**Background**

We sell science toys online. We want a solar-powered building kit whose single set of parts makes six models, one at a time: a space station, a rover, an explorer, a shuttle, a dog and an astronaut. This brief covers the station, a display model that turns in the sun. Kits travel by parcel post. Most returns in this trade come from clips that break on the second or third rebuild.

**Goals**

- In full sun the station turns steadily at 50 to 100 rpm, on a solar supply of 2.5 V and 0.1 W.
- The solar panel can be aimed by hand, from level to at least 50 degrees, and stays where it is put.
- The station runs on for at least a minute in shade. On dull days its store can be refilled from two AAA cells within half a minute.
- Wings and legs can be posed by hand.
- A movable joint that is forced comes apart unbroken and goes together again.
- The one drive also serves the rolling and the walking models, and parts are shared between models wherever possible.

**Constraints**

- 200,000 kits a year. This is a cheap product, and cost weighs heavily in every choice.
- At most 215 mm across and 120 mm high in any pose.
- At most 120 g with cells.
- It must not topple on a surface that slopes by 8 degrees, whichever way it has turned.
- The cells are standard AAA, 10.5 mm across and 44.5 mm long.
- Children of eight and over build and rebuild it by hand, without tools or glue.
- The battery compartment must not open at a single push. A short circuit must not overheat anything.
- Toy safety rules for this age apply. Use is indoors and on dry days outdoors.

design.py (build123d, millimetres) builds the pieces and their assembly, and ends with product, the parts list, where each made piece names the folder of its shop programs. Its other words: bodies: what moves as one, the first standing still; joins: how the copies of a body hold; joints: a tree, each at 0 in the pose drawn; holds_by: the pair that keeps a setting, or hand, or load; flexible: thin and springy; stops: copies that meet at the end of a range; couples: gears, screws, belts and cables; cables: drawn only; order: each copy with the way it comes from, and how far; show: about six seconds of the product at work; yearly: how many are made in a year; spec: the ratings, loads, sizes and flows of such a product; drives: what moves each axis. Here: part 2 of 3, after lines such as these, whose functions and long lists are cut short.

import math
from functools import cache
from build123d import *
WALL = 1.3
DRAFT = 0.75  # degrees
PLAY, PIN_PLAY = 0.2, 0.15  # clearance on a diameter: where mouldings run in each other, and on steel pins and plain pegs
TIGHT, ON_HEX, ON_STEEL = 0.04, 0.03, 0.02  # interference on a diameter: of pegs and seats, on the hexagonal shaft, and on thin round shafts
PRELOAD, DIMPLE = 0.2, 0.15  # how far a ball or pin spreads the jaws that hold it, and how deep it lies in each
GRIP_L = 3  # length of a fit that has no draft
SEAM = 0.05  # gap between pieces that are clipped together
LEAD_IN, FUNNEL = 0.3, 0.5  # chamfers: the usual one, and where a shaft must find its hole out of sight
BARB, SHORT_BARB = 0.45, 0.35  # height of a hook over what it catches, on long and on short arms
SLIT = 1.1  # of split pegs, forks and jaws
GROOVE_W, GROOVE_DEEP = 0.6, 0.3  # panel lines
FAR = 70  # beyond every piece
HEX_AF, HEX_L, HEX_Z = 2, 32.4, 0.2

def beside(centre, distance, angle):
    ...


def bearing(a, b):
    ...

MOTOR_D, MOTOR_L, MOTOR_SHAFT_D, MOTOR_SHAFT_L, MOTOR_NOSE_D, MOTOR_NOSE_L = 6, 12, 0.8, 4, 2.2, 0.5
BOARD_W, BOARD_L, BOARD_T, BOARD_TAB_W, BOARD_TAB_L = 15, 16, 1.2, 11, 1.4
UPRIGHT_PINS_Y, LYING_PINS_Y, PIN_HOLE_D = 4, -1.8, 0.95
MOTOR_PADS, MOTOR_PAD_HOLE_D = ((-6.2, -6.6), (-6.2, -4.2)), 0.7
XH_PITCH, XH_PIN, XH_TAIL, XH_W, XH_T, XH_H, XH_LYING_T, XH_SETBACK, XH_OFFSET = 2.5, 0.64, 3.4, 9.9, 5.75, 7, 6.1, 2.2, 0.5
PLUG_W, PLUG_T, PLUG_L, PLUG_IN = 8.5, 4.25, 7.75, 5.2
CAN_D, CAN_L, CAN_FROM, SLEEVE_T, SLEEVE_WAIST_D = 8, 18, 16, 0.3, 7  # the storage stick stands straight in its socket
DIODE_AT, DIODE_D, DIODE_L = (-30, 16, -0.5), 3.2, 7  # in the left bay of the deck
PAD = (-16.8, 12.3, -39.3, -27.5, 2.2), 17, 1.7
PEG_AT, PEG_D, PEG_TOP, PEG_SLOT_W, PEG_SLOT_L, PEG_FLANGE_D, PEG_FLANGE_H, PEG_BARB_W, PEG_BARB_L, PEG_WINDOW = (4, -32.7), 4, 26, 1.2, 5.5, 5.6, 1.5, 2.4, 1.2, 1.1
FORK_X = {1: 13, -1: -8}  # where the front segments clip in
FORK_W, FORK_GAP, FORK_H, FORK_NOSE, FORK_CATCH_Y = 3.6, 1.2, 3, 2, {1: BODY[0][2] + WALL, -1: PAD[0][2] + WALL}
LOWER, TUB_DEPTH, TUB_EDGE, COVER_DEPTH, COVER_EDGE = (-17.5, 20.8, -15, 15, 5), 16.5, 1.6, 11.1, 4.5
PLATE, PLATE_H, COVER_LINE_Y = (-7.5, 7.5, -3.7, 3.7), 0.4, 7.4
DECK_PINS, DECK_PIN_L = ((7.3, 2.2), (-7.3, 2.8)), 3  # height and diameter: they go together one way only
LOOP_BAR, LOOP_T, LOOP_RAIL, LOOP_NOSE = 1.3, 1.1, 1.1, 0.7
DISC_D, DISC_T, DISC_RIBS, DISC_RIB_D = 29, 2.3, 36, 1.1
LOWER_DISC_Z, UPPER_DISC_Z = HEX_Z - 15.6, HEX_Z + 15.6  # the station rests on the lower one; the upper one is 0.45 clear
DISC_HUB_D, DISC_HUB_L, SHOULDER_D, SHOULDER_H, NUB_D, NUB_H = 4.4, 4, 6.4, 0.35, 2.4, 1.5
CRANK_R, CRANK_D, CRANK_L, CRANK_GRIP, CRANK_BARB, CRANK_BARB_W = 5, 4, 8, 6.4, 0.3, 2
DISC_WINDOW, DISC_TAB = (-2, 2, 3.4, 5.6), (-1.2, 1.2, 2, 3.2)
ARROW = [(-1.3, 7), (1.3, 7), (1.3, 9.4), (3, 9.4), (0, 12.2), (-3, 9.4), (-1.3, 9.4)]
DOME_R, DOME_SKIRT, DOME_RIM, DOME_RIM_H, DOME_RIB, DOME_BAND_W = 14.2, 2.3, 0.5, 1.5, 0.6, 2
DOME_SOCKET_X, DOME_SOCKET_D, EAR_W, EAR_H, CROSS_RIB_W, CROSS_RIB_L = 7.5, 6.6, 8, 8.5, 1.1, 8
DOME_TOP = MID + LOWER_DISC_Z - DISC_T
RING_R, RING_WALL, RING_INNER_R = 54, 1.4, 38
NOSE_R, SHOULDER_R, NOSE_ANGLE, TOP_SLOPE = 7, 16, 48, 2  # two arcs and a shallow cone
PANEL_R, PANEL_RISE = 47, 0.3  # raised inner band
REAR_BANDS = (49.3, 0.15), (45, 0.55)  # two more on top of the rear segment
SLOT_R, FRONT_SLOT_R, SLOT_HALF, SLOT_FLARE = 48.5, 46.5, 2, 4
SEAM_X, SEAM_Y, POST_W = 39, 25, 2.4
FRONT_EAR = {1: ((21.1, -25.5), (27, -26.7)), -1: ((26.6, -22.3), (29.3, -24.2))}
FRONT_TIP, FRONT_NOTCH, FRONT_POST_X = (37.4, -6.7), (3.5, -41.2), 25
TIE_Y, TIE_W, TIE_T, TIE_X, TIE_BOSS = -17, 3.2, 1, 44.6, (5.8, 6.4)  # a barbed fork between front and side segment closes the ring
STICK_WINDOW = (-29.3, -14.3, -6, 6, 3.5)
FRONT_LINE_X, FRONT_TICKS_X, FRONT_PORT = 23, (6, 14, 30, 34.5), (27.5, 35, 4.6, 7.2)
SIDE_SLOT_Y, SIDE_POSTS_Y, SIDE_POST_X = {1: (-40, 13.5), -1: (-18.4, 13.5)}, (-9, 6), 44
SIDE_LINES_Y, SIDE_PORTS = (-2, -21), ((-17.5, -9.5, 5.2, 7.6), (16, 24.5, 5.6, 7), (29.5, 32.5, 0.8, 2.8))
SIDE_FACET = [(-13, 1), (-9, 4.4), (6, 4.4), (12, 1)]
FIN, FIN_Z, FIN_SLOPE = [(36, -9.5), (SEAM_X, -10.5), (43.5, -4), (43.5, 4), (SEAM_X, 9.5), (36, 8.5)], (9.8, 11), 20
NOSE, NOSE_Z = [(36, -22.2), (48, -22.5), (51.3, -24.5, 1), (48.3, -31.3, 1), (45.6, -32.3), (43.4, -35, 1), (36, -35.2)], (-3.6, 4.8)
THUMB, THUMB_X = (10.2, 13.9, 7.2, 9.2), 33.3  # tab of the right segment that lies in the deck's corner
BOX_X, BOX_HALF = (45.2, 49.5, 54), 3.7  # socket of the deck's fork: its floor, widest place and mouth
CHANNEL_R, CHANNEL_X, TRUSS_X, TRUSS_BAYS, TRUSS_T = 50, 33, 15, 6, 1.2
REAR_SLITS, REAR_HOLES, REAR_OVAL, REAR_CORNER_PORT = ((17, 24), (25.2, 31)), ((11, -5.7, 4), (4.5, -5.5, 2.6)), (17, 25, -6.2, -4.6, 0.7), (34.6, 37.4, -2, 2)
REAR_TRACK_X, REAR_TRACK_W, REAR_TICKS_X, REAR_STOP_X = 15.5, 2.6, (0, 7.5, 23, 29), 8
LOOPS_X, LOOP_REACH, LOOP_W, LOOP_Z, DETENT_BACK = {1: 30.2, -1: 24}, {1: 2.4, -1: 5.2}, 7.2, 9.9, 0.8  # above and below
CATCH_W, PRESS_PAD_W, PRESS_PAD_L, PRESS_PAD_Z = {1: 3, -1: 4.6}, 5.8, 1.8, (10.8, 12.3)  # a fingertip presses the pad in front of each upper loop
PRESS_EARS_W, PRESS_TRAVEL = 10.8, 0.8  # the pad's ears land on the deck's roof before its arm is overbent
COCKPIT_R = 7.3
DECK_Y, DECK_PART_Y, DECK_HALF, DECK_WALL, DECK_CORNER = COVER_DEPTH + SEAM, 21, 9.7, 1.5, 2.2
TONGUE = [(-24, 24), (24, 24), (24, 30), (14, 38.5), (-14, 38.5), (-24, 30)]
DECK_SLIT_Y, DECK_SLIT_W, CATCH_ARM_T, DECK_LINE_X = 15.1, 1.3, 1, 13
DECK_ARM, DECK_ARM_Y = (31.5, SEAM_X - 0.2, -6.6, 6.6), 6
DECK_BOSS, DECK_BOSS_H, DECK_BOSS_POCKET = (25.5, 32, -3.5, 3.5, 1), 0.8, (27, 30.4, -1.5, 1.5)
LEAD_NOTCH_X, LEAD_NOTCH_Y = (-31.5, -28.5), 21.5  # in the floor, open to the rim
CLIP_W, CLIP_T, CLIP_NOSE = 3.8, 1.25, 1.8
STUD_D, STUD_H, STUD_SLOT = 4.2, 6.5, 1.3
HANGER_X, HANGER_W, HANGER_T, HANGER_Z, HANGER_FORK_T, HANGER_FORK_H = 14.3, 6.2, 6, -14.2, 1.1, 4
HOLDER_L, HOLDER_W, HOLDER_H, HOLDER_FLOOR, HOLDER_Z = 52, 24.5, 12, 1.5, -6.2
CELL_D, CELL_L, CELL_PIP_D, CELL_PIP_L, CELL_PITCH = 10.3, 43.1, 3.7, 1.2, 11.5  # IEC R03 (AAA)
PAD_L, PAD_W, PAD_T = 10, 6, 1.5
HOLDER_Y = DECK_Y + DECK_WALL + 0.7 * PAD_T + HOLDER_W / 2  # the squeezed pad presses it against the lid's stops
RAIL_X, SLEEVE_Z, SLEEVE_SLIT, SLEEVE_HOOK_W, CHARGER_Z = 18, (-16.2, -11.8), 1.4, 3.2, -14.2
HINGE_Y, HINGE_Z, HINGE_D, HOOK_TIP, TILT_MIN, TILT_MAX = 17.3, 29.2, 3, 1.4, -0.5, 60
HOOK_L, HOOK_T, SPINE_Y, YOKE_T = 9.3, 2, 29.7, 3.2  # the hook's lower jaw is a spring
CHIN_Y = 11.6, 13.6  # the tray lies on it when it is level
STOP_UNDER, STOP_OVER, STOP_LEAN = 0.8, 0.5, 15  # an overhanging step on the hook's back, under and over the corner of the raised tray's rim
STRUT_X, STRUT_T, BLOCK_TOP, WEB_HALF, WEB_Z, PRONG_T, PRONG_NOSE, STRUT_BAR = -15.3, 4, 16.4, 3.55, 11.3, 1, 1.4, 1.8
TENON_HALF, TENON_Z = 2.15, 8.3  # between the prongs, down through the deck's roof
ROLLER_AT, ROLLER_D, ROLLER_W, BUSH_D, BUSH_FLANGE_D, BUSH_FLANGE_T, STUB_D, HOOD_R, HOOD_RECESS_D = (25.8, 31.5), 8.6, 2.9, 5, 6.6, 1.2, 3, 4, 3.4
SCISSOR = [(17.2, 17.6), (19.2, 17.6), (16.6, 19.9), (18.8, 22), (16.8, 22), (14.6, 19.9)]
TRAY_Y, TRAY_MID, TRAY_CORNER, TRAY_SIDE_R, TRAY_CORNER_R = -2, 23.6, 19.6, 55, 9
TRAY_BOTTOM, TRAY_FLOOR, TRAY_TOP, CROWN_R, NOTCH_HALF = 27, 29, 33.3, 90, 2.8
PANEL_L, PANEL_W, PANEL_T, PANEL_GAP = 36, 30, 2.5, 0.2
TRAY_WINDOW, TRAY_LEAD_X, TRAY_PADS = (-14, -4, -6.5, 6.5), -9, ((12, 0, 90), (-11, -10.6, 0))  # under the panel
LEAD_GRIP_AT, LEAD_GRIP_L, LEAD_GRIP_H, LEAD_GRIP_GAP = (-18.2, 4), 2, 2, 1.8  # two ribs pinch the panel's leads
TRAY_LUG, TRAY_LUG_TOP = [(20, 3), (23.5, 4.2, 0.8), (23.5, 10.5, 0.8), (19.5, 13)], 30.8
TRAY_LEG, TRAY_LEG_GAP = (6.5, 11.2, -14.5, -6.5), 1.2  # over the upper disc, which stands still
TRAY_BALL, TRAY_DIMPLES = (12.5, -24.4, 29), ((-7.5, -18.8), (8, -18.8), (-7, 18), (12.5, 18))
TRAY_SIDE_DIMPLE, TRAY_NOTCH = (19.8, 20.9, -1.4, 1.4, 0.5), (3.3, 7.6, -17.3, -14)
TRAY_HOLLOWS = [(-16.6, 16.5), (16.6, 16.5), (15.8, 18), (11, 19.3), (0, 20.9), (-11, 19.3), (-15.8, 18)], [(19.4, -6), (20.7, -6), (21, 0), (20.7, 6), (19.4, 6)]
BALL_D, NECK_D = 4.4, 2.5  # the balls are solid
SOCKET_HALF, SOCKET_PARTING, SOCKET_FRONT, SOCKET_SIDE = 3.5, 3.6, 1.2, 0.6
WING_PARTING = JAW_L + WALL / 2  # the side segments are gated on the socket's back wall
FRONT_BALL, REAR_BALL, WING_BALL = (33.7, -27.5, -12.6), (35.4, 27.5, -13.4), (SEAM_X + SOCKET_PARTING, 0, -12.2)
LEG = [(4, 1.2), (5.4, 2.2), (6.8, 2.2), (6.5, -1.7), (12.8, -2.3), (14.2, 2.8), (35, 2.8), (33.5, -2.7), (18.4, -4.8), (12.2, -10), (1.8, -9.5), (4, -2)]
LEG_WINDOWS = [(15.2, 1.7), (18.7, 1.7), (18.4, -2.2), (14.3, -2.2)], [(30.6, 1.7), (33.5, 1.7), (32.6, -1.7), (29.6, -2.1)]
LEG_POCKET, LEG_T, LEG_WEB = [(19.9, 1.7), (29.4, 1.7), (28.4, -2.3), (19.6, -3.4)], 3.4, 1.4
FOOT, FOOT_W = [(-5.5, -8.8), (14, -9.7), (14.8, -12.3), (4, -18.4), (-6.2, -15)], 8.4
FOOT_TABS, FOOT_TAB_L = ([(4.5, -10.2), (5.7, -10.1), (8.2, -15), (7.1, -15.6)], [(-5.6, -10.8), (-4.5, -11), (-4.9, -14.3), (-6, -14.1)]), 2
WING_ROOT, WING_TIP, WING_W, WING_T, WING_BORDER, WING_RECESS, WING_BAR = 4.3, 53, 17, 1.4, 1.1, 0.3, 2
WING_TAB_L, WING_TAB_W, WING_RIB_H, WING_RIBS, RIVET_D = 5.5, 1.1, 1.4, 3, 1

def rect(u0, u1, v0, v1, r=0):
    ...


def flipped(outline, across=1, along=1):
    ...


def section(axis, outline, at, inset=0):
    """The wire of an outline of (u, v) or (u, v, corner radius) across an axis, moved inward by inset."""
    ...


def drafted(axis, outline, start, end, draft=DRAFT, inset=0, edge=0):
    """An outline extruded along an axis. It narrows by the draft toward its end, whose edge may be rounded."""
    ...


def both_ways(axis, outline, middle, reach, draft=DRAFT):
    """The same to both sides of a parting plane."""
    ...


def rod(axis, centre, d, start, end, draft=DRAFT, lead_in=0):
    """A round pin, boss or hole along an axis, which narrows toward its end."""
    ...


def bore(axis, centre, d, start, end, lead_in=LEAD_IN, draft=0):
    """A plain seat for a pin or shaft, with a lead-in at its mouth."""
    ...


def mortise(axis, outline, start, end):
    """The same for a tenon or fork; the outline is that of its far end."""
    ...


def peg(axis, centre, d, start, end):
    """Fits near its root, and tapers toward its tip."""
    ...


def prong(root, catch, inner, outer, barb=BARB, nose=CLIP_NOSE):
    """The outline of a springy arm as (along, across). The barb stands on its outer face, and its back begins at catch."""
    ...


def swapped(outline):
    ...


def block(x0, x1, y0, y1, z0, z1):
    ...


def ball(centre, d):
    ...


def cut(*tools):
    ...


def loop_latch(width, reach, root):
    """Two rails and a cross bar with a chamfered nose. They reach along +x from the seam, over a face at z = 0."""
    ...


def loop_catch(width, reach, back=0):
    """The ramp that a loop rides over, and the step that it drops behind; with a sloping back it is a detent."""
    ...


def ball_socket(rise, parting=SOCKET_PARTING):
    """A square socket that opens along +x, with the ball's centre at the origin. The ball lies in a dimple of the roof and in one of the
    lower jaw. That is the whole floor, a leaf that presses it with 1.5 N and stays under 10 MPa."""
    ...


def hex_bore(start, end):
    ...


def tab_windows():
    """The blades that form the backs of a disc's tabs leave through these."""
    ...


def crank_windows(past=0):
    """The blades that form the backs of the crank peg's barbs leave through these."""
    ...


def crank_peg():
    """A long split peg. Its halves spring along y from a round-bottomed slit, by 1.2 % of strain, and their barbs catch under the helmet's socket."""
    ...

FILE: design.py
def make_crank_disc():
    """Its hub is the journal of the output shaft, and two tabs keep it in the gearbox; the crank peg lies on +x."""
    with BuildPart() as disc:
        Cylinder(DISC_D / 2, DISC_T, align=(Align.CENTER, Align.CENTER, Align.MIN))
        with PolarLocations(DISC_D / 2 + 0.1, DISC_RIBS, 180 / DISC_RIBS):
            Cylinder(DISC_RIB_D / 2, DISC_T, align=(Align.CENTER, Align.CENTER, Align.MIN), mode=Mode.SUBTRACT)
        add(rod("z", (0, 0), SHOULDER_D, 0, -SHOULDER_H, 0))
        add(peg("z", (0, 0), DISC_HUB_D, 0, -DISC_HUB_L))
        add(rod("z", (0, 0), NUB_D, DISC_T, DISC_T + NUB_H, lead_in=LEAD_IN))
        add(crank_peg())
        slit = [(-SLIT / 2, DISC_T - SLIT / 2, 0.5), (SLIT / 2, DISC_T - SLIT / 2, 0.5), (SLIT / 2 + 0.1, DISC_T + CRANK_L + 1), (-SLIT / 2 - 0.1, DISC_T + CRANK_L + 1)]
        cut(drafted("x", slit, CRANK_R - CRANK_D / 2 - 0.1, CRANK_R + CRANK_D / 2 + 0.1, 0), *crank_windows())
        cut(*[drafted("z", flipped(rect(*DISC_WINDOW), 1, k), DISC_T, 0) for k in (1, -1)], *tab_windows())
        x0, x1, near, far = DISC_TAB
        add([drafted("z", flipped(rect(x0, x1, near - 0.3, far), 1, k), WALL - DISC_HUB_L, -DISC_HUB_L) for k in (1, -1)])
        cut(drafted("z", ARROW, DISC_T, DISC_T - 0.5))  # shows the crank's phase in the walkers
        cut(hex_bore(-DISC_HUB_L, HEX_Z + HEX_L / 2 - UPPER_DISC_Z))
    return disc.part


def dome_body(inset=0):
    r = DOME_R - inset
    with BuildPart() as dome:
        with BuildSketch(Plane.XZ):
            with BuildLine():
                Polyline((0, DOME_SKIRT + r), (0, 0), (r + 0.05, 0), (r, DOME_SKIRT))
                RadiusArc((r, DOME_SKIRT), (0, DOME_SKIRT + r), -r)
            make_face()
        revolve()
    return dome.part


def barb_room():
    """Under the helmet's socket, where the crank peg's barbs spring out."""
    return rod("z", (-DOME_SOCKET_X, 0), CRANK_D + 2 * CRANK_BARB + PLAY, DOME_TOP - CRANK_GRIP, DOME_SKIRT, -0.5)


def make_helmet():
    """The station's foot. Its socket lies on -x, its ears on the y axis."""
    top, socket, key, raised = DOME_TOP, (-DOME_SOCKET_X, 0), (CRANK_R - DOME_SOCKET_X, 0), dome_body(-DOME_RIB)
    with BuildPart() as helmet:
        add(dome_body())
        add(rod("z", (0, 0), 2 * (DOME_R + DOME_RIM), 0, DOME_RIM_H))
        add(raised & drafted("z", rect(-DOME_BAND_W / 2, DOME_BAND_W / 2, -FAR, FAR), 0, top + 1, 0.5, -0.1))
        add(raised & drafted("z", rect(-DOME_SOCKET_X, CROSS_RIB_L, -CROSS_RIB_W / 2, CROSS_RIB_W / 2), DOME_R / 2, top + 1, 0.5, -0.1))
        add(raised & drafted("y", [(-EAR_W / 2 - 0.1, 0), (EAR_W / 2 + 0.1, 0), (EAR_W / 2, EAR_H, 3.5), (-EAR_W / 2, EAR_H, 3.5)], -FAR, FAR, 0))
        add(rod("z", socket, DOME_SOCKET_D, top, DOME_R / 2 + 2, -DRAFT))
        add(rod("z", key, NUB_D + 2.2, top, DOME_R, -DRAFT))
        cut(dome_body(WALL))
        add(rod("z", socket, DOME_SOCKET_D, top - 1, top - CRANK_GRIP) & dome_body(WALL / 2))  # the socket goes on inside
        cut(barb_room(), bore("z", socket, CRANK_D - TIGHT, top, top - CRANK_GRIP))
        cut(bore("z", key, NUB_D + PLAY / 2, top, top - GRIP_L))  # the disc's nub keys the helmet against turning on the peg
    return helmet.part


# ---------------------------------------------------------------- Ring
@cache
def ring_body(inset=0):
    """A full lens with the ring's outer section, moved inward by inset."""
    nose = (RING_R - NOSE_R, 0)
    shoulder = beside(nose, NOSE_R - SHOULDER_R, NOSE_ANGLE)
    knee, crest = beside(nose, NOSE_R - inset, NOSE_ANGLE), beside(shoulder, SHOULDER_R - inset, 90 - TOP_SLOPE)
    peak = (0, crest[1] + crest[0] * math.tan(math.radians(TOP_SLOPE)))
    with BuildPart() as ring:
        with BuildSketch(Plane.XZ):
            with BuildLine():
                ThreePointArc((knee[0], -knee[1]), (RING_R - inset, 0), knee)
                for k in (1, -1):
                    ThreePointArc(*flipped([knee, beside(shoulder, SHOULDER_R - inset, 70), crest], 1, k))
                    Line(*flipped([crest, peak], 1, k))
                Line(peak, (0, -peak[1]))
            make_face()
        revolve()
    return ring.part.solid()


def ring_half(inset, toward):
    """The same with its seam turned away from a direction."""
    return ring_body(inset).rotate(Axis.Z, toward + 180)


def ring_slot(toward, floor=SLOT_R, grow=0):
    """The slot round the equator."""
    flare = (RING_R + 6 - floor) * math.tan(math.radians(SLOT_FLARE))
    half = SLOT_HALF + grow
    profile = Face(section("y", [(floor, -half), (RING_R + 6, -half - flare), (RING_R + 6, half + flare), (floor, half)], 0))
    return Solid.revolve(profile, 360, Axis.Z).rotate(Axis.Z, toward + 180)


def banded_ring(toward, upper_bands=()):
    bands = [(PANEL_R, PANEL_RISE, -FAR), *[(r, rise, 0) for r, rise in upper_bands]]
    return ring_half(0, toward).fuse(*[ring_half(-rise, toward) & rod("z", (0, 0), 2 * r, start, FAR, 0).rotate(Axis.Z, toward + 180) for r, rise, start in bands])


def engrave(toward, *shapes):
    """Sinks the parts of the ring's skin that lie inside the shapes."""
    for shape in shapes:
        cut(shape.cut(ring_half(GROOVE_DEEP, toward)))


def line_y(x, start, end, width=GROOVE_W, half=12):
    return drafted("y", rect(x - width / 2, x + width / 2, -half, half), start, end, -0.5)


def front_edge(side):
    """The back edge of a front segment in plan, from the middle outward; it fits round the gearbox."""
    (ear_x, ear_y), corner = FRONT_EAR[side]
    (notch_x, notch_y), front = FRONT_NOTCH, PAD[0][2] - SEAM
    bend = (bearing((0, 0), corner) + bearing((0, 0), FRONT_TIP)) / 2
    between = beside((0, 0), RING_INNER_R / math.cos(math.radians(bend - bearing((0, 0), corner))), bend)
    return [(SEAM, notch_y), (notch_x, notch_y), (notch_x + 0.1, front), (ear_x - 0.2, front), (ear_x, ear_y), corner, (*between, RING_INNER_R - 3), FRONT_TIP, (SEAM_X - 0.3, FRONT_TIP[1]), (SEAM_X - SEAM, TIE_Y)]


def socket_place(centre, side, angle):
    return Pos(side * centre[0], centre[1], centre[2]) * Rot(0, 0, angle)


def stick_window():
    return drafted("y", rect(*STICK_WINDOW), -30, -FAR, -DRAFT)


def front_slot(side):
    """The channel round the front, and the window for the stick. Two posts stand in it."""
    posts = [drafted("y", rect(side * x - POST_W / 2, side * x + POST_W / 2, -6, 6), -20, -RING_R) for x in (FRONT_POST_X, SEAM_X - 0.4)]
    slot = ring_slot(-90, FRONT_SLOT_R).cut(*[post & rod("z", (0, 0), 2 * SLOT_R, -6, 6, 0) for post in posts])
    return slot.fuse(stick_window()) if side < 0 else slot


def front_plan(side, reach=12):
    return drafted("z", flipped(front_edge(side) + [(SEAM_X - 0.6, -RING_R - 2), (0.22, -RING_R - 2)], side), -reach, reach, 0)


def fork_windows(side, past=0):
    """The blades that form the backs of the fork's barbs leave through these"""
    near = FORK_W / 2
    return [drafted("y", rect(FORK_X[side] + k * near, FORK_X[side] + k * (near + PEG_WINDOW), -FORK_H / 2, FORK_H / 2), FORK_CATCH_Y[side] + past, -FRONT_SLOT_R - 1, -0.5) for k in (1, -1)]


def socket_pad(side):
    """Runs back from a leg's socket to the segment's edge, for the core's draft"""
    x, y, z = FRONT_BALL
    return drafted("y", rect(side * x - SOCKET_HALF, side * x + SOCKET_HALF, z + BALL_D / 2 + 0.3, -6), y + SOCKET_PARTING, 0, 0.6)


def front_segment(side):
    """side 1: right; -1: left, with the window for the stick."""
    fork_x, catch_y = FORK_X[side], FORK_CATCH_Y[side]
    root = -math.sqrt((FRONT_SLOT_R - WALL / 2) ** 2 - fork_x ** 2)
    posts = [drafted("y", rect(side * SEAM_X - RING_WALL, side * SEAM_X + RING_WALL, -12, 12), TIE_Y + TIE_BOSS[0] / 2, -FAR, -0.5)]
    with BuildPart() as segment:
        add(banded_ring(-90).fuse(socket_pad(side)) & front_plan(side))
        engrave(-90, line_y(side * FRONT_LINE_X, -20, -FAR), *[line_y(side * x, -35, -FAR, 0.4, 4.4) for x in FRONT_TICKS_X])
        engrave(-90, drafted("y", flipped(rect(*FRONT_PORT, 0.6), side), -30, -FAR, -0.5))
        add(socket_place(FRONT_BALL, side, -90) * ball_socket(7))
        cut(ring_half(RING_WALL, -90).cut(ring_slot(-90, FRONT_SLOT_R - WALL, WALL), *posts))
        cut(front_slot(side))
        for k in (1, -1):  # fork that clips into the gearbox
            arm = swapped(prong(root, catch_y, fork_x + k * FORK_GAP / 2, fork_x + k * FORK_W / 2, nose=FORK_NOSE))
            add(drafted("z", arm, -FORK_H, FORK_H, 0) & drafted("y", rect(-FAR, FAR, -FORK_H / 2, FORK_H / 2), root, catch_y + 3, 0.5))
        cut(*fork_windows(side))
        tie = prong(SEAM_X - 1, TIE_X, SLIT / 2, SLIT / 2 + TIE_T, SHORT_BARB)
        add([both_ways("y", flipped(tie, side, up), TIE_Y, TIE_W / 2) for up in (1, -1)])
    return segment.part


def make_front_segment_right():
    return front_segment(1)


def make_front_segment_left():
    return front_segment(-1)


def clip_span(grow=0):
    return DECK_PART_Y - CLIP_W - grow, DECK_PART_Y + grow


def side_slot(side):
    return ring_slot(90 - 90 * side) & drafted("x", rect(*SIDE_SLOT_Y[side], -6, 6), side * SEAM_X / 2, side * FAR, -DRAFT)


def box_well(side):
    """The fork's barbs lie on the floor of this well."""
    return drafted("x", rect(*clip_span(0.1), WALL - BOX_HALF, BOX_HALF - WALL), side * (BOX_X[0] + WALL), side * FAR, -0.5)


def tie_well(side):
    """The tie's barbs lie on the floor of this one, in the slot round the equator."""
    half = SLIT / 2 + TIE_T + SHORT_BARB + PLAY
    return drafted("x", rect(TIE_Y - TIE_W / 2 - 0.2, TIE_Y + TIE_W / 2 + 0.2, -half, half), side * TIE_X, side * FAR, -0.5)


def nose_body(inset=0):
    return drafted("z", flipped(NOSE, -1), -6, 6, 0, inset) & drafted("x", rect(-FAR, 0, NOSE_Z[0] + inset, NOSE_Z[1] - inset), -NOSE[0][0], -FAR, 1)


def side_segment(side):
    """side 1: right; -1: left, with the shuttle's nose."""
    toward, keep = 90 - 90 * side, block(side * SEAM_X, side * FAR, -FAR, FAR, -20, 20)
    floor, widest, mouth = (side * x for x in BOX_X)
    ribs = [drafted("x", rect(y - POST_W / 2, y + POST_W / 2, -12, 12), side * SIDE_POST_X, side * FAR, -0.5) for y in SIDE_POSTS_Y]
    ribs += [drafted("x", rect(TIE_Y - WALL / 2, TIE_Y + WALL / 2, -12, 12), side * SEAM_X, side * FAR, -0.5), drafted("x", rect(TIE_Y - TIE_BOSS[0] / 2, TIE_Y + TIE_BOSS[0] / 2, -TIE_BOSS[1] / 2, TIE_BOSS[1] / 2, 0.8), side * SEAM_X, side * FAR, -0.5)]
    room = ring_half(RING_WALL, toward)
    with BuildPart() as segment:
        add(ring_half(0, toward) & keep)
        engrave(toward, *[drafted("x", rect(y - GROOVE_W / 2, y + GROOVE_W / 2, -12, 12), side * (SEAM_X - 1), side * FAR, -0.5) for y in SIDE_LINES_Y])
        engrave(toward, *[drafted("x", flipped(rect(*port, 0.5), 1, k), side * SEAM_X, side * FAR, -0.5) for port in SIDE_PORTS for k in (1, -1)])
        engrave(toward, *[drafted("x", flipped(SIDE_FACET, 1, k), side * SEAM_X, side * FAR, -0.5) for k in (1, -1)])
        add(drafted("z", flipped(FIN, side), FIN_Z[1] - 2.4, FIN_Z[1] + 0.1, FIN_SLOPE) & both_ways("x", rect(-FAR, FAR, 0, FIN_Z[1]), side * SEAM_X, 6, 1))
        cut(block(0, side * SEAM_X, -FAR, FAR, 0, FIN_Z[0]))
        if side < 0:
            add(nose_body() & keep)
            room = room.fuse(nose_body(RING_WALL))
        else:
            add(drafted("x", rect(*THUMB), SEAM_X, THUMB_X))
            ribs.append(drafted("x", rect(*THUMB), SEAM_X, FAR, -0.5))
        add(socket_place(WING_BALL, side, toward) * ball_socket(5.5, WING_PARTING))
        cut(room.cut(*ribs))
        cut(side_slot(side))
        half = SLIT / 2 + TIE_T + SEAM
        cut(tie_well(side), mortise("x", rect(TIE_Y - TIE_W / 2 - SEAM, TIE_Y + TIE_W / 2 + SEAM, -half, half), side * SEAM_X, side * TIE_X))
        # Box for the deck's fork
        outline = rect(*clip_span(WALL + 0.1), -BOX_HALF, BOX_HALF)
        add([drafted("x", outline, widest, floor), drafted("x", outline, widest, mouth)])
        half = SLIT / 2 + CLIP_T + SEAM
        cut(box_well(side), mortise("x", rect(*clip_span(SEAM), -half, half), floor, floor + side * WALL))
    return segment.part


def make_side_segment_right():
    return side_segment(1)


def make_side_segment_left():
    return side_segment(-1)


def ring_latches():
    """Where the rear segment's loops lie on the deck: above (1) over catches that are pushed down, below (-1) over detents."""
    return [(up, Plane((k * x, SEAM_Y, up * LOOP_Z), x_dir=(0, -1, 0), z_dir=(0, 0, up)).location) for up, x in LOOPS_X.items() for k in (1, -1)]

def cockpit(start, end, inset=0):
    """Half of the cockpit under the battery module."""
    below = both_ways("y", rect(-FAR, FAR, -FAR, -DECK_HALF + (-0.2 if inset else 0.6)), SEAM_Y, 2 * COCKPIT_R)
    return ball((0, SEAM_Y, -DECK_HALF), 2 * (COCKPIT_R - inset)) & below & block(-FAR, FAR, start, end, -FAR, 0)


def rear_channel(grow=0):
    return ring_slot(90, CHANNEL_R - grow, grow) & drafted("y", rect(-CHANNEL_X - grow, CHANNEL_X + grow, -6, 6), SEAM_Y, FAR, -DRAFT)


def rear_openings():
    """Slits in the channel's floor, a port at each corner, and the shuttle's exhausts below."""
    slits = [drafted("y", flipped(rect(*slit, -1.1, 1.1, 0.9), k), SEAM_Y + 11, FAR, -0.5) for slit in REAR_SLITS for k in (1, -1)]
    ports = [drafted("y", flipped(rect(*REAR_CORNER_PORT), k), SEAM_Y + 8, FAR, -0.5) for k in (1, -1)]
    return slits + ports + [rod("y", (x, z), d, 42, FAR, -0.5) for x, z, d in REAR_HOLES] + [drafted("y", rect(*REAR_OVAL), 40, FAR, -0.5)]


def make_rear_segment():
    """The lid of the battery module. It comes off backward only with both press pads held down at once, and the rear legs lowered."""
    stops = [drafted("y", rect(k * REAR_STOP_X - WALL / 2, k * REAR_STOP_X + WALL / 2, -12, 3), HOLDER_Y + HOLDER_W / 2, FAR, -0.5) for k in (1, -1)]
    ends = [drafted("y", rect(k * SEAM_X - RING_WALL, k * SEAM_X + RING_WALL, -12, 12), SEAM_Y, FAR, -0.5) for k in (1, -1)]
    with BuildPart() as segment:
        add(banded_ring(90, REAR_BANDS) & drafted("y", rect(SEAM - SEAM_X, SEAM_X - SEAM, -12, 12), SEAM_Y, FAR))
        engrave(90, *[line_y(k * REAR_TRACK_X, SEAM_Y - 1, FAR, REAR_TRACK_W) for k in (1, -1)])
        engrave(90, *[line_y(x, 35, FAR, 0.4, 5.6) for x in sorted({k * x for x in REAR_TICKS_X for k in (1, -1)})])
        cut(ring_half(RING_WALL, 90).cut(rear_channel(WALL), *stops, *ends))
        bay = 2 * TRUSS_X / TRUSS_BAYS
        braces = [drafted("y", [(x + u * bay * 0.6 * (-1) ** k + t * TRUSS_T * 0.7, u * 3) for u, t in ((-1, -1), (-1, 1), (1, 1), (1, -1))], 40, CHANNEL_R + 3) for k in range(TRUSS_BAYS) for x in [(k + 0.5) * bay - TRUSS_X]]
        cut(rear_channel().cut(*[brace & rod("z", (0, 0), 2 * CHANNEL_R + 4, -6, 6, 0) for brace in braces]))
        cut(*rear_openings())
        cut(drafted("z", tongue(), DECK_HALF - 3, 12, 0, -SEAM))
        add(cockpit(SEAM_Y, FAR))
        cut(cockpit(SEAM_Y - 1, FAR, WALL))
        add([place * loop_latch(LOOP_W, LOOP_REACH[up], 2.5) for up, place in ring_latches()])
    return segment.part


# ---------------------------------------------------------------- Battery module
def tongue():
    """The deck's top reaches back into the rear segment; its sides have draft."""
    return [(x + math.copysign(0.1, x) * (y < SEAM_Y), y) for x, y in TONGUE]


def thumb_notch(grow=0):
    return drafted("y", rect(THUMB_X - 0.8, FAR, DECK_ARM[3], 12), THUMB[1] + PLAY + grow, 0, -0.5, -grow)


def deck_room(inset=DECK_WALL):
    room = drafted("y", rect(-SEAM_X, SEAM_X, -DECK_HALF, DECK_HALF, DECK_CORNER), DECK_Y + inset, TONGUE[3][1] + 1, -0.5, inset + 0.15)
    arms = [drafted("y", flipped(rect(*DECK_ARM), k), DECK_Y + inset + 0.1, DECK_ARM_Y + inset, 0.5, inset + 0.2) for k in (1, -1)]
    return room.cut(thumb_notch(inset)).fuse(*arms)


def deck_slits():
    """They free and thin the arms that carry the upper catches."""
    outer, low, under = LOOP_W / 2 + 0.7, DECK_HALF - 2.2, DECK_HALF - CATCH_ARM_T - 0.1
    inner, top = outer - DECK_SLIT_W, DECK_HALF + SEAM
    around = [(-outer, low), (outer, low), (outer, top), (inner, top), (inner, under), (-inner, under), (-inner, top), (-outer, top)]
    return [drafted("y", [(k * LOOPS_X[1] + u, z) for u, z in around], DECK_SLIT_Y, SEAM_Y, -0.5) for k in (1, -1)]


def lead_notch():
    """The cell holder's leads are laid in here from behind, and the lid shuts it."""
    return drafted("y", rect(*LEAD_NOTCH_X, -DECK_HALF - 0.3, DECK_WALL + 0.5 - DECK_HALF), LEAD_NOTCH_Y, SEAM_Y, -0.5)


def hanger_hole(side):
    half_w, half_h = SLIT / 2 + HANGER_FORK_T + SEAM, HANGER_FORK_H / 2 + ON_STEEL
    return mortise("y", rect(side * HANGER_X - half_w, side * HANGER_X + half_w, HANGER_Z - half_h, HANGER_Z + half_h), DECK_PART_Y, DECK_PART_Y - HANGER_T)


def tenon_pocket():
    """Takes the landing gear's tenon; a slide forms it."""
    return mortise("z", rect(STRUT_X - STRUT_T / 2 - SEAM, STRUT_X + STRUT_T / 2 + SEAM, DECK_PART_Y - TENON_HALF - ON_STEEL, DECK_PART_Y + TENON_HALF + ON_STEEL), BLOCK_TOP, TENON_Z - LEAD_IN)


def make_deck():
    outline, back = rect(SEAM - SEAM_X, SEAM_X - SEAM, -DECK_HALF, DECK_HALF, DECK_CORNER), SEAM_Y - SEAM
    inside, skin = DECK_Y + DECK_WALL / 2, DECK_HALF - 0.6
    with BuildPart() as deck:
        add(drafted("y", outline, DECK_PART_Y, DECK_Y))
        add(drafted("y", outline, DECK_PART_Y, TONGUE[3][1]) & block(-FAR, FAR, 0, back, -FAR, FAR).fuse(drafted("z", tongue(), DECK_HALF - 3, 12, 0)))
        cut(thumb_notch())
        add([drafted("y", flipped(rect(*DECK_ARM, 0.8), k), DECK_Y + 0.5, DECK_ARM_Y, inset=0.1) for k in (1, -1)])
        add([drafted("y", flipped(rect(*DECK_BOSS), k), DECK_Y + 0.5, DECK_Y - DECK_BOSS_H) for k in (1, -1)])
        cut(deck_room(), lead_notch(), *[drafted("y", flipped(rect(*DECK_BOSS_POCKET), k), DECK_Y - DECK_BOSS_H, DECK_Y + GROOVE_DEEP) for k in (1, -1)])
        # Toward the gearbox: a recess and two pins that carry the deck; the closed ring keeps them in
        cut(drafted("y", rect(*PLATE), DECK_Y, DECK_Y + PLATE_H, inset=-0.1))
        add([rod("y", (0, z), d, inside, COVER_DEPTH - DECK_PIN_L, 0, LEAD_IN) for z, d in DECK_PINS])
        for k in (1, -1):
            # Rails and fins round the cell holder
            add(drafted("y", rect(k * RAIL_X - 0.6, k * RAIL_X + 0.6, -skin, HOLDER_Z), inside, back, 0.5))
            add(drafted("y", rect(k * RAIL_X - 0.6, k * RAIL_X + 0.6, HOLDER_Z + HOLDER_H + SEAM, skin), inside, back, 0.5))
            add(drafted("y", rect(k * (HOLDER_L / 2 + SEAM), k * (HOLDER_L / 2 + WALL), -skin, -3), inside, back, 0.5))
            # Forks for the side segments
            arm = prong(SEAM_X - 1, BOX_X[0] + WALL, SLIT / 2, SLIT / 2 + CLIP_T)
            add([drafted("y", flipped(arm, k, up), *reversed(clip_span()), 0.5) for up in (1, -1)])
            # Hangers for the charging socket, and sockets for the rear legs
            add(drafted("y", rect(k * HANGER_X - HANGER_W / 2, k * HANGER_X + HANGER_W / 2, HANGER_Z - HANGER_FORK_H / 2 - DECK_WALL, -skin, 0.8), DECK_PART_Y, DECK_PART_Y - HANGER_T))
            cut(hanger_hole(k))
            x, y, z = REAR_BALL
            add(socket_place(REAR_BALL, k, 90) * ball_socket(-DECK_HALF - z - 0.2, y - DECK_PART_Y))
            add(both_ways("y", rect(k * x - SOCKET_HALF + 0.2, k * x + SOCKET_HALF - 0.2, z + BALL_D / 2 + 0.3, 1 - DECK_HALF), DECK_PART_Y, back - DECK_PART_Y))
        cut(*deck_slits())
        cut(*[both_ways("y", rect(x, x + GROOVE_W - 0.1, DECK_HALF - GROOVE_DEEP, 12), DECK_PART_Y, 20, -0.6) for x in (DECK_LINE_X, DECK_LINE_X + REAR_TRACK_W)])
        cut(*[drafted("y", rect(-x - GROOVE_W + 0.1, -x, DECK_HALF - GROOVE_DEEP - 0.1, 12), SEAM_Y + 1, FAR, -0.6) for x in (DECK_LINE_X, DECK_LINE_X + REAR_TRACK_W)])
        add([place * loop_catch(CATCH_W[up], LOOP_REACH[up], DETENT_BACK * (up < 0)) for up, place in ring_latches()])
        # The press pads are arches, through which the steel reaches the catches
        outer, inner, (under, top) = PRESS_PAD_W / 2, CATCH_W[1] / 2 + PLAY, PRESS_PAD_Z
        ear, stop = PRESS_EARS_W / 2, DECK_HALF + PRESS_TRAVEL
        right = [(inner, under, 0), (inner, skin, 0), (outer, skin, 0), (outer, stop, 0), (ear, stop, 0), (ear, top, 0.6)]
        arch = right + flipped(right, -1)[::-1]
        add([drafted("y", [(k * LOOPS_X[1] + u, z, r) for u, z, r in arch], DECK_PART_Y, DECK_PART_Y - PRESS_PAD_L) for k in (1, -1)])
        add(cockpit(0, back))
        cut(cockpit(0, SEAM_Y + 1, WALL))
        # Split stud, and the block that takes the landing gear
        add(rod("z", (0, DECK_PART_Y), STUD_D, skin, DECK_HALF + STUD_H, 0, LEAD_IN))
        cut(block(-STUD_SLOT / 2, STUD_SLOT / 2, 0, FAR, DECK_HALF + STUD_H / 2, FAR))
        for k in (1, -1):
            add(both_ways("y", rect(STRUT_X + k * (STRUT_T / 2 + SEAM), STRUT_X + k * (STRUT_T / 2 + SEAM + WALL), skin, BLOCK_TOP), DECK_PART_Y, WEB_HALF + PRONG_T))
        add(both_ways("y", rect(STRUT_X - STRUT_T / 2 - 0.5, STRUT_X + STRUT_T / 2 + 0.5, WEB_Z, BLOCK_TOP), DECK_PART_Y, WEB_HALF))
        cut(tenon_pocket())
    return deck.part


def hook_windows():
    """The blades that form the backs of the socket holder's barbs pass along its hooks."""
    end, half, catch = XH_W / 2 + SEAM, SLEEVE_HOOK_W / 2, CHARGER_Z - HANGER_Z - XH_H - 2 * SEAM
    return [drafted("z", flipped(rect(end - 2, end, -half, half), k), catch, SLEEVE_Z[1] - HANGER_Z, -0.5) for k in (1, -1)]


def make_socket_holder():
    """A sleeve with two hooks for the charging socket, and a slit at the back for its leads. The fork points to -y, through the deck's hanger: it springs across, and is deep against the plug's push and pull."""
    low, high = (z - HANGER_Z for z in SLEEVE_Z)
    seat, end, side = CHARGER_Z - HANGER_Z, XH_W / 2 + SEAM, XH_T / 2 + SEAM
    catch = seat - XH_H - 2 * SEAM
    hook = [(end, low), (end + LOOP_T, low), (end + LOOP_T, catch - PRONG_NOSE), (end + 0.2, catch - PRONG_NOSE), (end - BARB, catch - 0.3), (end - BARB, catch), (end, catch)]
    outline = rect(-XH_W / 2 - WALL, XH_W / 2 + WALL, -XH_T / 2 - WALL, XH_T / 2 + WALL, 0.8)
    with BuildPart() as holder:
        add([drafted("z", outline, 0, low), drafted("z", outline, 0, high)])
        add([both_ways("y", flipped(hook, k), 0, SLEEVE_HOOK_W / 2, 0) & drafted("z", rect(-end - LOOP_T, end + LOOP_T, -SLEEVE_HOOK_W / 2, SLEEVE_HOOK_W / 2), low, catch - 2, 0.5) for k in (1, -1)])
        arm = swapped(prong(-side - WALL / 2, -XH_T / 2 - WALL - HANGER_T, SLIT / 2, SLIT / 2 + HANGER_FORK_T, SHORT_BARB))
        add([both_ways("z", flipped(arm, k), 0, HANGER_FORK_H / 2) for k in (1, -1)])
        cut(drafted("z", rect(-end, end, -side, side), seat, low, 0), drafted("z", rect(-end, end, 0.8 - side, side - 0.8), seat, high, 0))
        cut(*hook_windows(), both_ways("z", rect(-SLEEVE_SLIT / 2, SLEEVE_SLIT / 2, 0, XH_T), 0, XH_H, -DRAFT))
    return holder.part


def make_cell_holder():
    """Two AAA bays along x."""
    with BuildPart() as tray:
        Box(HOLDER_L, HOLDER_W, HOLDER_H, align=(Align.CENTER, Align.CENTER, Align.MIN))
        fillet(tray.edges().filter_by(Axis.Z), 1)
        with Locations((0, 0, HOLDER_FLOOR)):
            Box(HOLDER_L - 3, HOLDER_W - 2.2, HOLDER_H, align=(Align.CENTER, Align.CENTER, Align.MIN), mode=Mode.SUBTRACT)
            Box(HOLDER_L - 3, CELL_PITCH - CELL_D, CELL_D / 2, align=(Align.CENTER, Align.CENTER, Align.MIN))
    return tray.part


def make_cell_contacts():
    """A plate at each end of each bay, and a conical spring at the minus ends."""
    end, z = HOLDER_L / 2 - 1.5, HOLDER_FLOOR + CELL_D / 2
    free = 2 * end - 0.8 - CELL_L - CELL_PIP_L
    coil = Helix(pitch=free / 3, height=free, radius=3.1, cone_angle=-16)
    with BuildPart() as spring:
        with BuildSketch(Plane(coil @ 0, z_dir=coil % 0)):
            Circle(0.3)
        sweep(path=coil, is_frenet=True)
    with BuildPart() as contacts:
        add([block(-end, 0.4 - end, k * CELL_PITCH / 2 - 4, k * CELL_PITCH / 2 + 4, z - 3.6, z + 3.6) for k in (1, -1)])
        add(block(end, end - 0.4, -CELL_PITCH / 2 - 4, CELL_PITCH / 2 + 4, z + 0.2, z + 3.6))  # the strap that puts the cells in series
        add([block(end, end - 0.4, k * CELL_PITCH / 2 - 4, k * CELL_PITCH / 2 + 4, z - 3.6, z + 3.6) for k in (1, -1)])
        with Locations(*[Location((k * (end - 0.4), -k * CELL_PITCH / 2, z), (0, -90 * k, 0)) for k in (1, -1)]):
            add(spring.part)
    return contacts.part


def make_cell():
    with BuildPart() as cell:
        Cylinder(CELL_D / 2, CELL_L, align=(Align.CENTER, Align.CENTER, Align.MIN))
        fillet(cell.edges().filter_by(GeomType.CIRCLE), 0.45)
        Cylinder(CELL_PIP_D / 2, CELL_L + CELL_PIP_L, align=(Align.CENTER, Align.CENTER, Align.MIN))
    return cell.part


def make_sponge_pad():
    with BuildPart() as pad:
        with BuildSketch():
            RectangleRounded(PAD_L, PAD_W, 0.5)
        extrude(amount=PAD_T)
    return pad.part


# ---------------------------------------------------------------- Landing gear and solar module
def make_strut():
    """The shuttle's landing gear, here the post of the tray. A stiff tenon keeps it upright in the deck, and two prongs keep it down.
     The chin and a step on the hook's back stop the tilt;
    a tray that is forced against the step levers its pin out of the hook unharmed, and is clipped in again."""
    y, half, hinge = DECK_PART_Y, STRUT_T / 2, (HINGE_Y, HINGE_Z)
    heel = beside(hinge, NOTCH_HALF - PLAY, 180 - TILT_MAX)
    back = beside(heel, 7.4, 90 - TILT_MAX)
    rim = TRAY_TOP - CROWN_R + math.sqrt(CROWN_R ** 2 - (HINGE_Y - TRAY_Y - NOTCH_HALF) ** 2) - HINGE_Z
    stop = beside(beside(hinge, NOTCH_HALF, 180 - TILT_MAX), rim, 90 - TILT_MAX)
    root, jaw = HINGE_Y + HOOK_L, HINGE_Z - HINGE_D / 2 - HOOK_T
    yoke, chin = jaw - SLIT, TRAY_BOTTOM + (HINGE_Y - CHIN_Y[0]) * math.tan(math.radians(TILT_MIN))
    head = [heel, beside(stop, -STOP_UNDER, 90 + STOP_LEAN), beside(stop, STOP_OVER, 90 + STOP_LEAN), back, (SPINE_Y, ROLLER_AT[1]),
            (SPINE_Y, yoke - YOKE_T, 2), (CHIN_Y[1] + 1, yoke - YOKE_T), (CHIN_Y[0], chin - 1.2), (CHIN_Y[0], chin), (CHIN_Y[1], chin), (CHIN_Y[1] + 1.4, yoke, 1),
            (root, yoke, 0.5), (root, jaw, 0.5), (HINGE_Y, jaw), (HINGE_Y - HOOK_TIP, HINGE_Z - 2.3)]
    lip, slit = (HINGE_D - PRELOAD) / 2 - DIMPLE, -HINGE_D / 2
    mouth = [(-2, lip + 0.8), (-0.65, lip), (0.9, lip), (HINGE_D / 2, 0.6), (HINGE_D / 2, slit + SLIT), (HOOK_L, slit + SLIT, 0.5), (HOOK_L, slit, 0.5), (1.6, slit), (0.9, -lip), (-0.65, -lip), (-2, -lip - 0.8)]
    bar, near = BLOCK_TOP + STRUT_BAR, WEB_HALF + SEAM
    tenon = [(TENON_HALF, bar - 0.5), (TENON_HALF, TENON_Z + FUNNEL), (TENON_HALF - FUNNEL, TENON_Z)]
    with BuildPart() as strut:
        add(both_ways("x", head, 0, half))
        add([rod("x", ROLLER_AT, 2 * HOOD_R, 0, k * half) for k in (1, -1)])
        add(both_ways("x", rect(y - near - PRONG_T, y + near + PRONG_T, BLOCK_TOP, bar), 0, half))
        add(both_ways("x", [(y + u, z) for u, z in tenon + flipped(tenon, -1)[::-1]], 0, half))
        cut(*[drafted("x", rect(y - TENON_HALF + WALL, y + TENON_HALF - WALL, TENON_Z + WALL, BLOCK_TOP - WALL, 0.5), k * half, k * WALL / 2) for k in (1, -1)])
        add([both_ways("x", swapped(prong(bar - 0.5, WEB_Z, y + k * (near + PRONG_T), y + k * near, SHORT_BARB, PRONG_NOSE)), 0, half) for k in (1, -1)])
        for at, d in ((y, 2.3), (y + 3.5, 2)):  # two rams and a scissor link
            add([rod("z", (0, at), d, bar - 0.5, yoke - 0.5, 0), rod("z", (0, at), d + 0.5, bar + 1.6, yoke - 0.5, 0)])
        add(both_ways("x", SCISSOR, 0, 1))
        cut(rod("x", hinge, HINGE_D - PRELOAD, -half, half, 0))
        cut(Pos(0, *hinge) * both_ways("x", mouth, 0, half, -0.5))
        cut(rod("x", ROLLER_AT, HOOD_RECESS_D, -half, 0.6))
        add(peg("x", ROLLER_AT, STUB_D, half, half + ROLLER_W + PLAY + BUSH_FLANGE_T))
    return strut.part


def make_roller():
    with BuildPart() as roller:
        with BuildSketch():
            Circle(ROLLER_D / 2)
            Circle((BUSH_D + PLAY) / 2, mode=Mode.SUBTRACT)
        extrude(amount=ROLLER_W)
        chamfer(roller.edges().group_by(Axis.Z)[-1], LEAD_IN)
    return roller.part


def make_roller_bush():
    with BuildPart() as bush:
        Cylinder(BUSH_D / 2, ROLLER_W + PLAY, align=(Align.CENTER, Align.CENTER, Align.MIN))
        add(rod("z", (0, 0), BUSH_FLANGE_D, ROLLER_W + PLAY, ROLLER_W + PLAY + BUSH_FLANGE_T, 10))
        cut(bore("z", (0, 0), STUB_D - TIGHT, 0, GRIP_L), rod("z", (0, 0), STUB_D + 2 * LEAD_IN, GRIP_L, ROLLER_W + PLAY + BUSH_FLANGE_T, -DRAFT))
    return bush.part


def tray_hollows():
    ends, sides = TRAY_HOLLOWS
    beside_hinge = [(-8, ends[0][1]), *ends[1:5], (-8, ends[5][1])]
    hollows = [drafted("z", outline, TRAY_BOTTOM, TRAY_TOP) & tray_crown(WALL + 0.1) for outline in (flipped(ends, 1, -1), beside_hinge)]
    hollows += [drafted("z", flipped(sides, k), TRAY_BOTTOM, TRAY_TOP - 2) for k in (1, -1)]
    return hollows + [drafted("z", rect(-PANEL_L / 2 + 1, PANEL_L / 2 - 1, -PANEL_W / 2 + 0.4, PANEL_W / 2 - 1.5, 1), TRAY_BOTTOM, TRAY_FLOOR - WALL)]


def tray_crown(sunk=0):
    return rod("x", (0, TRAY_TOP - CROWN_R), 2 * (CROWN_R - sunk), -FAR, FAR, 0)


def hinge_notch(end):
    half, pin_y = (STRUT_T + PLAY) / 2, HINGE_Y - TRAY_Y
    return drafted("z", rect(STRUT_X - half, STRUT_X + half, pin_y - NOTCH_HALF, pin_y + 8), HINGE_Z, end, -0.5)


def make_tray():
    """Built about the middle of the panel."""
    pin_y, near, far = HINGE_Y - TRAY_Y, STRUT_X + STRUT_T / 2 + PLAY / 2, STRUT_X - STRUT_T / 2 - PLAY / 2
    outline = [p for k in range(4) for p in ((*beside((0, 0), TRAY_MID, 90 * k), TRAY_SIDE_R), (*beside((0, 0), TRAY_CORNER * math.sqrt(2), 90 * k + 45), TRAY_CORNER_R))]
    with BuildPart() as tray:
        add(drafted("z", outline, TRAY_BOTTOM, TRAY_TOP + 1, 2))
        add(drafted("z", rect(far - 3, near + 4, PANEL_W / 2 - 4, pin_y + 1.9, 0.6), TRAY_BOTTOM, TRAY_TOP + 1, 2))  # cheeks of the hinge
        add(tray_crown(), mode=Mode.INTERSECT)
        add([drafted("z", flipped(TRAY_LUG, a, b), TRAY_BOTTOM, TRAY_LUG_TOP, 2) for a in (1, -1) for b in (1, -1)])
        cut(*[drafted("z", rect(x - 1.8, x + 1.8, y - 0.7, y + 0.7, 0.6), TRAY_FLOOR, FAR, 0).cut(tray_crown(GROOVE_DEEP)) for x, y in TRAY_DIMPLES])
        cut(*[drafted("z", flipped(rect(*TRAY_SIDE_DIMPLE), k), TRAY_FLOOR, FAR, 0).cut(tray_crown(GROOVE_DEEP)) for k in (1, -1)])
        cut(*[drafted("z", flipped(rect(*TRAY_NOTCH), k), TRAY_FLOOR, TRAY_TOP + 1, -1.5) for k in (1, -1)])
        cut(drafted("z", rect(-PANEL_L / 2, PANEL_L / 2, -PANEL_W / 2, PANEL_W / 2), TRAY_FLOOR, TRAY_TOP + 1, -DRAFT, -PANEL_GAP))
        cut(*tray_hollows())
        cut(drafted("z", rect(*TRAY_WINDOW), TRAY_FLOOR, TRAY_BOTTOM))
        cut(hinge_notch(TRAY_TOP + 1), hinge_notch(TRAY_BOTTOM - 1))
        cut(drafted("z", rect(near - 1, near + 5, pin_y + 1.9, FAR), TRAY_BOTTOM, TRAY_TOP + 1, -2))  # room for the landing wheel
        add(rod("x", (pin_y, HINGE_Z), HINGE_D, far - 0.5, near + 0.5, 0))
        x0, x1, y0, y1 = TRAY_LEG
        leg = [(x0, y0), (x1, y0), (x1, y1), (x1 - WALL - 0.1, y1), (x1 - WALL - 0.1, y0 + WALL + 0.1), (x0, y0 + WALL + 0.1)]
        add([drafted("z", flipped(leg, k), TRAY_FLOOR - 0.5, UPPER_DISC_Z + DISC_T + TRAY_LEG_GAP, 0.5) for k in (1, -1)])
        x, y = LEAD_GRIP_AT
        add([drafted("z", rect(x - LEAD_GRIP_L / 2, x + LEAD_GRIP_L / 2, y + k * LEAD_GRIP_GAP / 2, y + k * (LEAD_GRIP_GAP / 2 + WALL)), TRAY_BOTTOM, TRAY_BOTTOM - LEAD_GRIP_H) for k in (1, -1)])
        x, y, z = TRAY_BALL  # ball for the other builds
        add([rod("y", (x, z), NECK_D, y, y + 5, 0), ball((x, y, z), BALL_D)])
    return tray.part


def make_solar_panel():
    with BuildPart() as panel:
        Box(PANEL_L, PANEL_W, PANEL_T - 0.1, align=(Align.CENTER, Align.CENTER, Align.MIN))
        fillet(panel.edges().group_by(Axis.Z)[-1], 0.8)
        with BuildSketch(Plane.XY.offset(PANEL_T - 0.1)):
            with GridLocations(1, PANEL_W / 5 - 0.7, 1, 5):  # five cells in series
                Rectangle(PANEL_L - 4, PANEL_W / 5 - 1.1)
        extrude(amount=0.1)
    return panel.part


# ---------------------------------------------------------------- Legs and wings: the ball's centre is the origin
def leg_hollows(hand):
    pod = drafted("y", FOOT, hand * (WALL - FOOT_W / 2), hand * FOOT_W / 2, -0.5, WALL + 0.05)
    pocket = drafted("y", LEG_POCKET, hand * LEG_T / 2, hand * (LEG_WEB - LEG_T / 2))
    return [pod, pocket] + [drafted("y", window, -hand * LEG_T / 2, hand * LEG_T / 2, -0.5) for window in LEG_WINDOWS]


def leg(hand):
    """A fin with an engine pod as its foot, open toward hand * y."""
    with BuildPart() as fin:
        Sphere(BALL_D / 2, rotation=(90, 0, 0))
        add(rod("x", (0, 0), NECK_D, 0, LEG[0][0] + 1.2, 0))
        add(both_ways("y", LEG, 0, LEG_T / 2))
        add(both_ways("y", FOOT, 0, FOOT_W / 2))
        cut(*leg_hollows(hand))
        add([drafted("y", tab, hand * (0.7 - FOOT_W / 2), hand * (FOOT_W / 2 + FOOT_TAB_L), 0.5) for tab in FOOT_TABS])
    return fin.part


def make_leg_a():
    return leg(1)


def make_leg_b():
    return leg(-1)


def make_wing():
    half, top, middle = WING_W / 2, WING_T / 2, (WING_ROOT + WING_TIP) / 2
    edge = [(WING_ROOT, half + WING_TAB_W, 0.8), (WING_ROOT + WING_TAB_L - 1, half + WING_TAB_W), (WING_ROOT + WING_TAB_L, half), (WING_TIP - WING_TAB_L, half), (WING_TIP - WING_TAB_L + 1, half + WING_TAB_W), (WING_TIP, half + WING_TAB_W, 0.8)]
    with BuildPart() as wing:
        Sphere(BALL_D / 2, rotation=(90, 0, 0))
        add(rod("x", (0, 0), NECK_D, 0, WING_ROOT + 0.9, 0))
        add(both_ways("z", edge + flipped(edge, 1, -1)[::-1], 0, top, 3))
        for x0, x1 in ((WING_ROOT + WING_BORDER + 0.5, middle - WING_BAR / 2), (middle + WING_BAR / 2, WING_TIP - WING_BORDER - 0.5)):  # fields for the stickers
            cut(drafted("z", rect(x0, x1, WING_BORDER - half, half - WING_BORDER), top, top - WING_RECESS, 10))
        cut(*[rod("z", (x, k * (half + 0.1)), RIVET_D, top, top - WING_RECESS, 10) for x in (WING_ROOT + 1.3, WING_ROOT + 3.6, WING_TIP - 3.6, WING_TIP - 1.3) for k in (1, -1)])
        add(drafted("z", rect(WING_ROOT + 0.3, WING_TIP - 0.5, -0.6, 0.6), 0, -top - WING_RIB_H, 2))  # spine
        for k in range(1, WING_RIBS + 1):
            x = WING_ROOT + k * (WING_TIP - WING_ROOT) / (WING_RIBS + 1)
            add(drafted("z", rect(x - 0.55, x + 0.55, -half - 0.9, half + 0.9), 0, -top - WING_RIB_H / 2, 2))
    return wing.part


# ---------------------------------------------------------------- Electrical parts
def make_motor_can():
    with BuildPart() as can:
        Cylinder(MOTOR_D / 2, MOTOR_L, align=(Align.CENTER, Align.CENTER, Align.MAX))
        fillet(can.edges().group_by(Axis.Z)[-1], 0.4)
        Cylinder(MOTOR_NOSE_D / 2, MOTOR_NOSE_L, align=(Align.CENTER, Align.CENTER, Align.MIN))
        cut(rod("z", (0, 0), MOTOR_SHAFT_D + 0.06, MOTOR_NOSE_L, 2 - MOTOR_L, 0))
    return can.part


def make_motor_shaft():
    with BuildPart() as shaft:
        add(rod("z", (0, 0), MOTOR_SHAFT_D, 2.1 - MOTOR_L, MOTOR_SHAFT_L, 0, 0.1))
    return shaft.part


def board_outline():
    w, l, tab = BOARD_W / 2, BOARD_L / 2, BOARD_TAB_W / 2
    edge = [(w, -l), (w, -tab, 0.6), (w + BOARD_TAB_L, -tab), (w + BOARD_TAB_L, tab), (w, tab, 0.6), (w, l)]
    return section("z", edge + flipped(edge, -1)[::-1], 0)


def make_board():
    with BuildPart() as board:
        with BuildSketch():
            add(Face(board_outline()))
            with Locations(*[(k * XH_PITCH, y) for k in (-1, 0, 1) for y in (UPRIGHT_PINS_Y, LYING_PINS_Y)]):
                Circle(PIN_HOLE_D / 2, mode=Mode.SUBTRACT)
            with Locations(*MOTOR_PADS):
                Circle(MOTOR_PAD_HOLE_D / 2, mode=Mode.SUBTRACT)
        extrude(amount=BOARD_T)
    return board.part

def xh_socket(thickness):
    """A JST XH shell of three ways, with its mouth toward +z."""
    with BuildPart() as socket:
        Box(XH_W, thickness, XH_H, align=(Align.CENTER, Align.CENTER, Align.MIN))
        with Locations((0, 0, XH_H)):
            Box(PLUG_W, PLUG_T, PLUG_IN, align=(Align.CENTER, Align.CENTER, Align.MAX), mode=Mode.SUBTRACT)
        add([rod("z", (k * XH_PITCH, -XH_OFFSET), XH_PIN, 1, XH_H - 1, 0) for k in (-1, 0, 1)])
    return socket.part


def make_upright_socket():
    with BuildPart() as socket:
        add(xh_socket(XH_T))
        add([rod("z", (k * XH_PITCH, -XH_OFFSET), XH_PIN, 1, -XH_TAIL, 0) for k in (-1, 0, 1)])
    return socket.part


def make_lying_socket():
    """Its pins go down through the board at y = 0, and its mouth looks to -y."""
    z = XH_LYING_T / 2 + XH_OFFSET
    with BuildPart() as socket:
        add(Pos(0, -XH_SETBACK, XH_LYING_T / 2) * Rot(90, 0, 180) * xh_socket(XH_LYING_T))
        for x in (-XH_PITCH, 0, XH_PITCH):
            add([rod("z", (x, 0), XH_PIN, z, -XH_TAIL, 0), block(x - XH_PIN / 2, x + XH_PIN / 2, XH_PIN / 2 + 0.01, -XH_SETBACK - 1, z - XH_PIN / 2, z + XH_PIN / 2)])
    return socket.part


def make_charging_socket():
    return xh_socket(XH_T)


def make_plug():
    """JST XHP-3; its nose lies on z = 0."""
    with BuildPart() as plug:
        Box(PLUG_W, PLUG_T, PLUG_L, align=(Align.CENTER, Align.CENTER, Align.MIN))
        cut(*[rod("z", (k * XH_PITCH, -XH_OFFSET), XH_PIN, 0, PLUG_IN, 0) for k in (-1, 0, 1)])
    return plug.part


def make_stick_sleeve():
    """Shrunk over the plug's end, the capacitor's leads and its can."""
    head, barrel = rect(-PLUG_W / 2 - 0.8, PLUG_W / 2 + 0.8, -PLUG_T / 2 - 0.8, PLUG_T / 2 + 0.8, 1), CAN_D / 2 + SLEEVE_T
    start, neck, waist = PLUG_L - 0.6, PLUG_L + 2, SLEEVE_WAIST_D / 2
    with BuildPart() as sleeve:
        add(Solid.make_loft([section("z", head, start), section("z", head, neck), section("z", rect(-waist + 0.2, waist - 0.2, -waist + 0.4, waist - 0.4, 2.3), neck + 3.5)], ruled=True))
        with BuildSketch(Plane.XZ):
            Polygon((0, neck + 2), (waist - 0.3, neck + 2), (waist, neck + 3.8), (barrel, CAN_FROM - 0.6), (barrel, CAN_FROM + CAN_L - 0.5), (0, CAN_FROM + CAN_L - 0.5), align=None)
        revolve()
        cut(block(-PLUG_W / 2, PLUG_W / 2, -PLUG_T / 2, PLUG_T / 2, 0, PLUG_L), rod("z", (0, 0), CAN_D, CAN_FROM, FAR, 0))
    return sleeve.part


def make_stick_can():
    with BuildPart() as can:
        with Locations((0, 0, CAN_FROM)):
            Cylinder(CAN_D / 2, CAN_L, align=(Align.CENTER, Align.CENTER, Align.MIN))
        fillet(can.edges().group_by(Axis.Z)[-1], 0.6)
        with Locations((0, 0, CAN_FROM + CAN_L)):
            Cylinder(CAN_D / 2 - 1, 0.3, mode=Mode.SUBTRACT)
            with PolarLocations(0, 2, 45, 180):  # scored vent
                Box(CAN_D - 2.4, 0.3, 0.6, mode=Mode.SUBTRACT)
    return can.part


def make_diode():
    """In shrink sleeve, soldered into the red lead."""
    with BuildPart() as body:
        Cylinder(DIODE_D / 2, DIODE_L)
        chamfer(body.edges().filter_by(GeomType.CIRCLE), DIODE_D / 4)
    return body.part
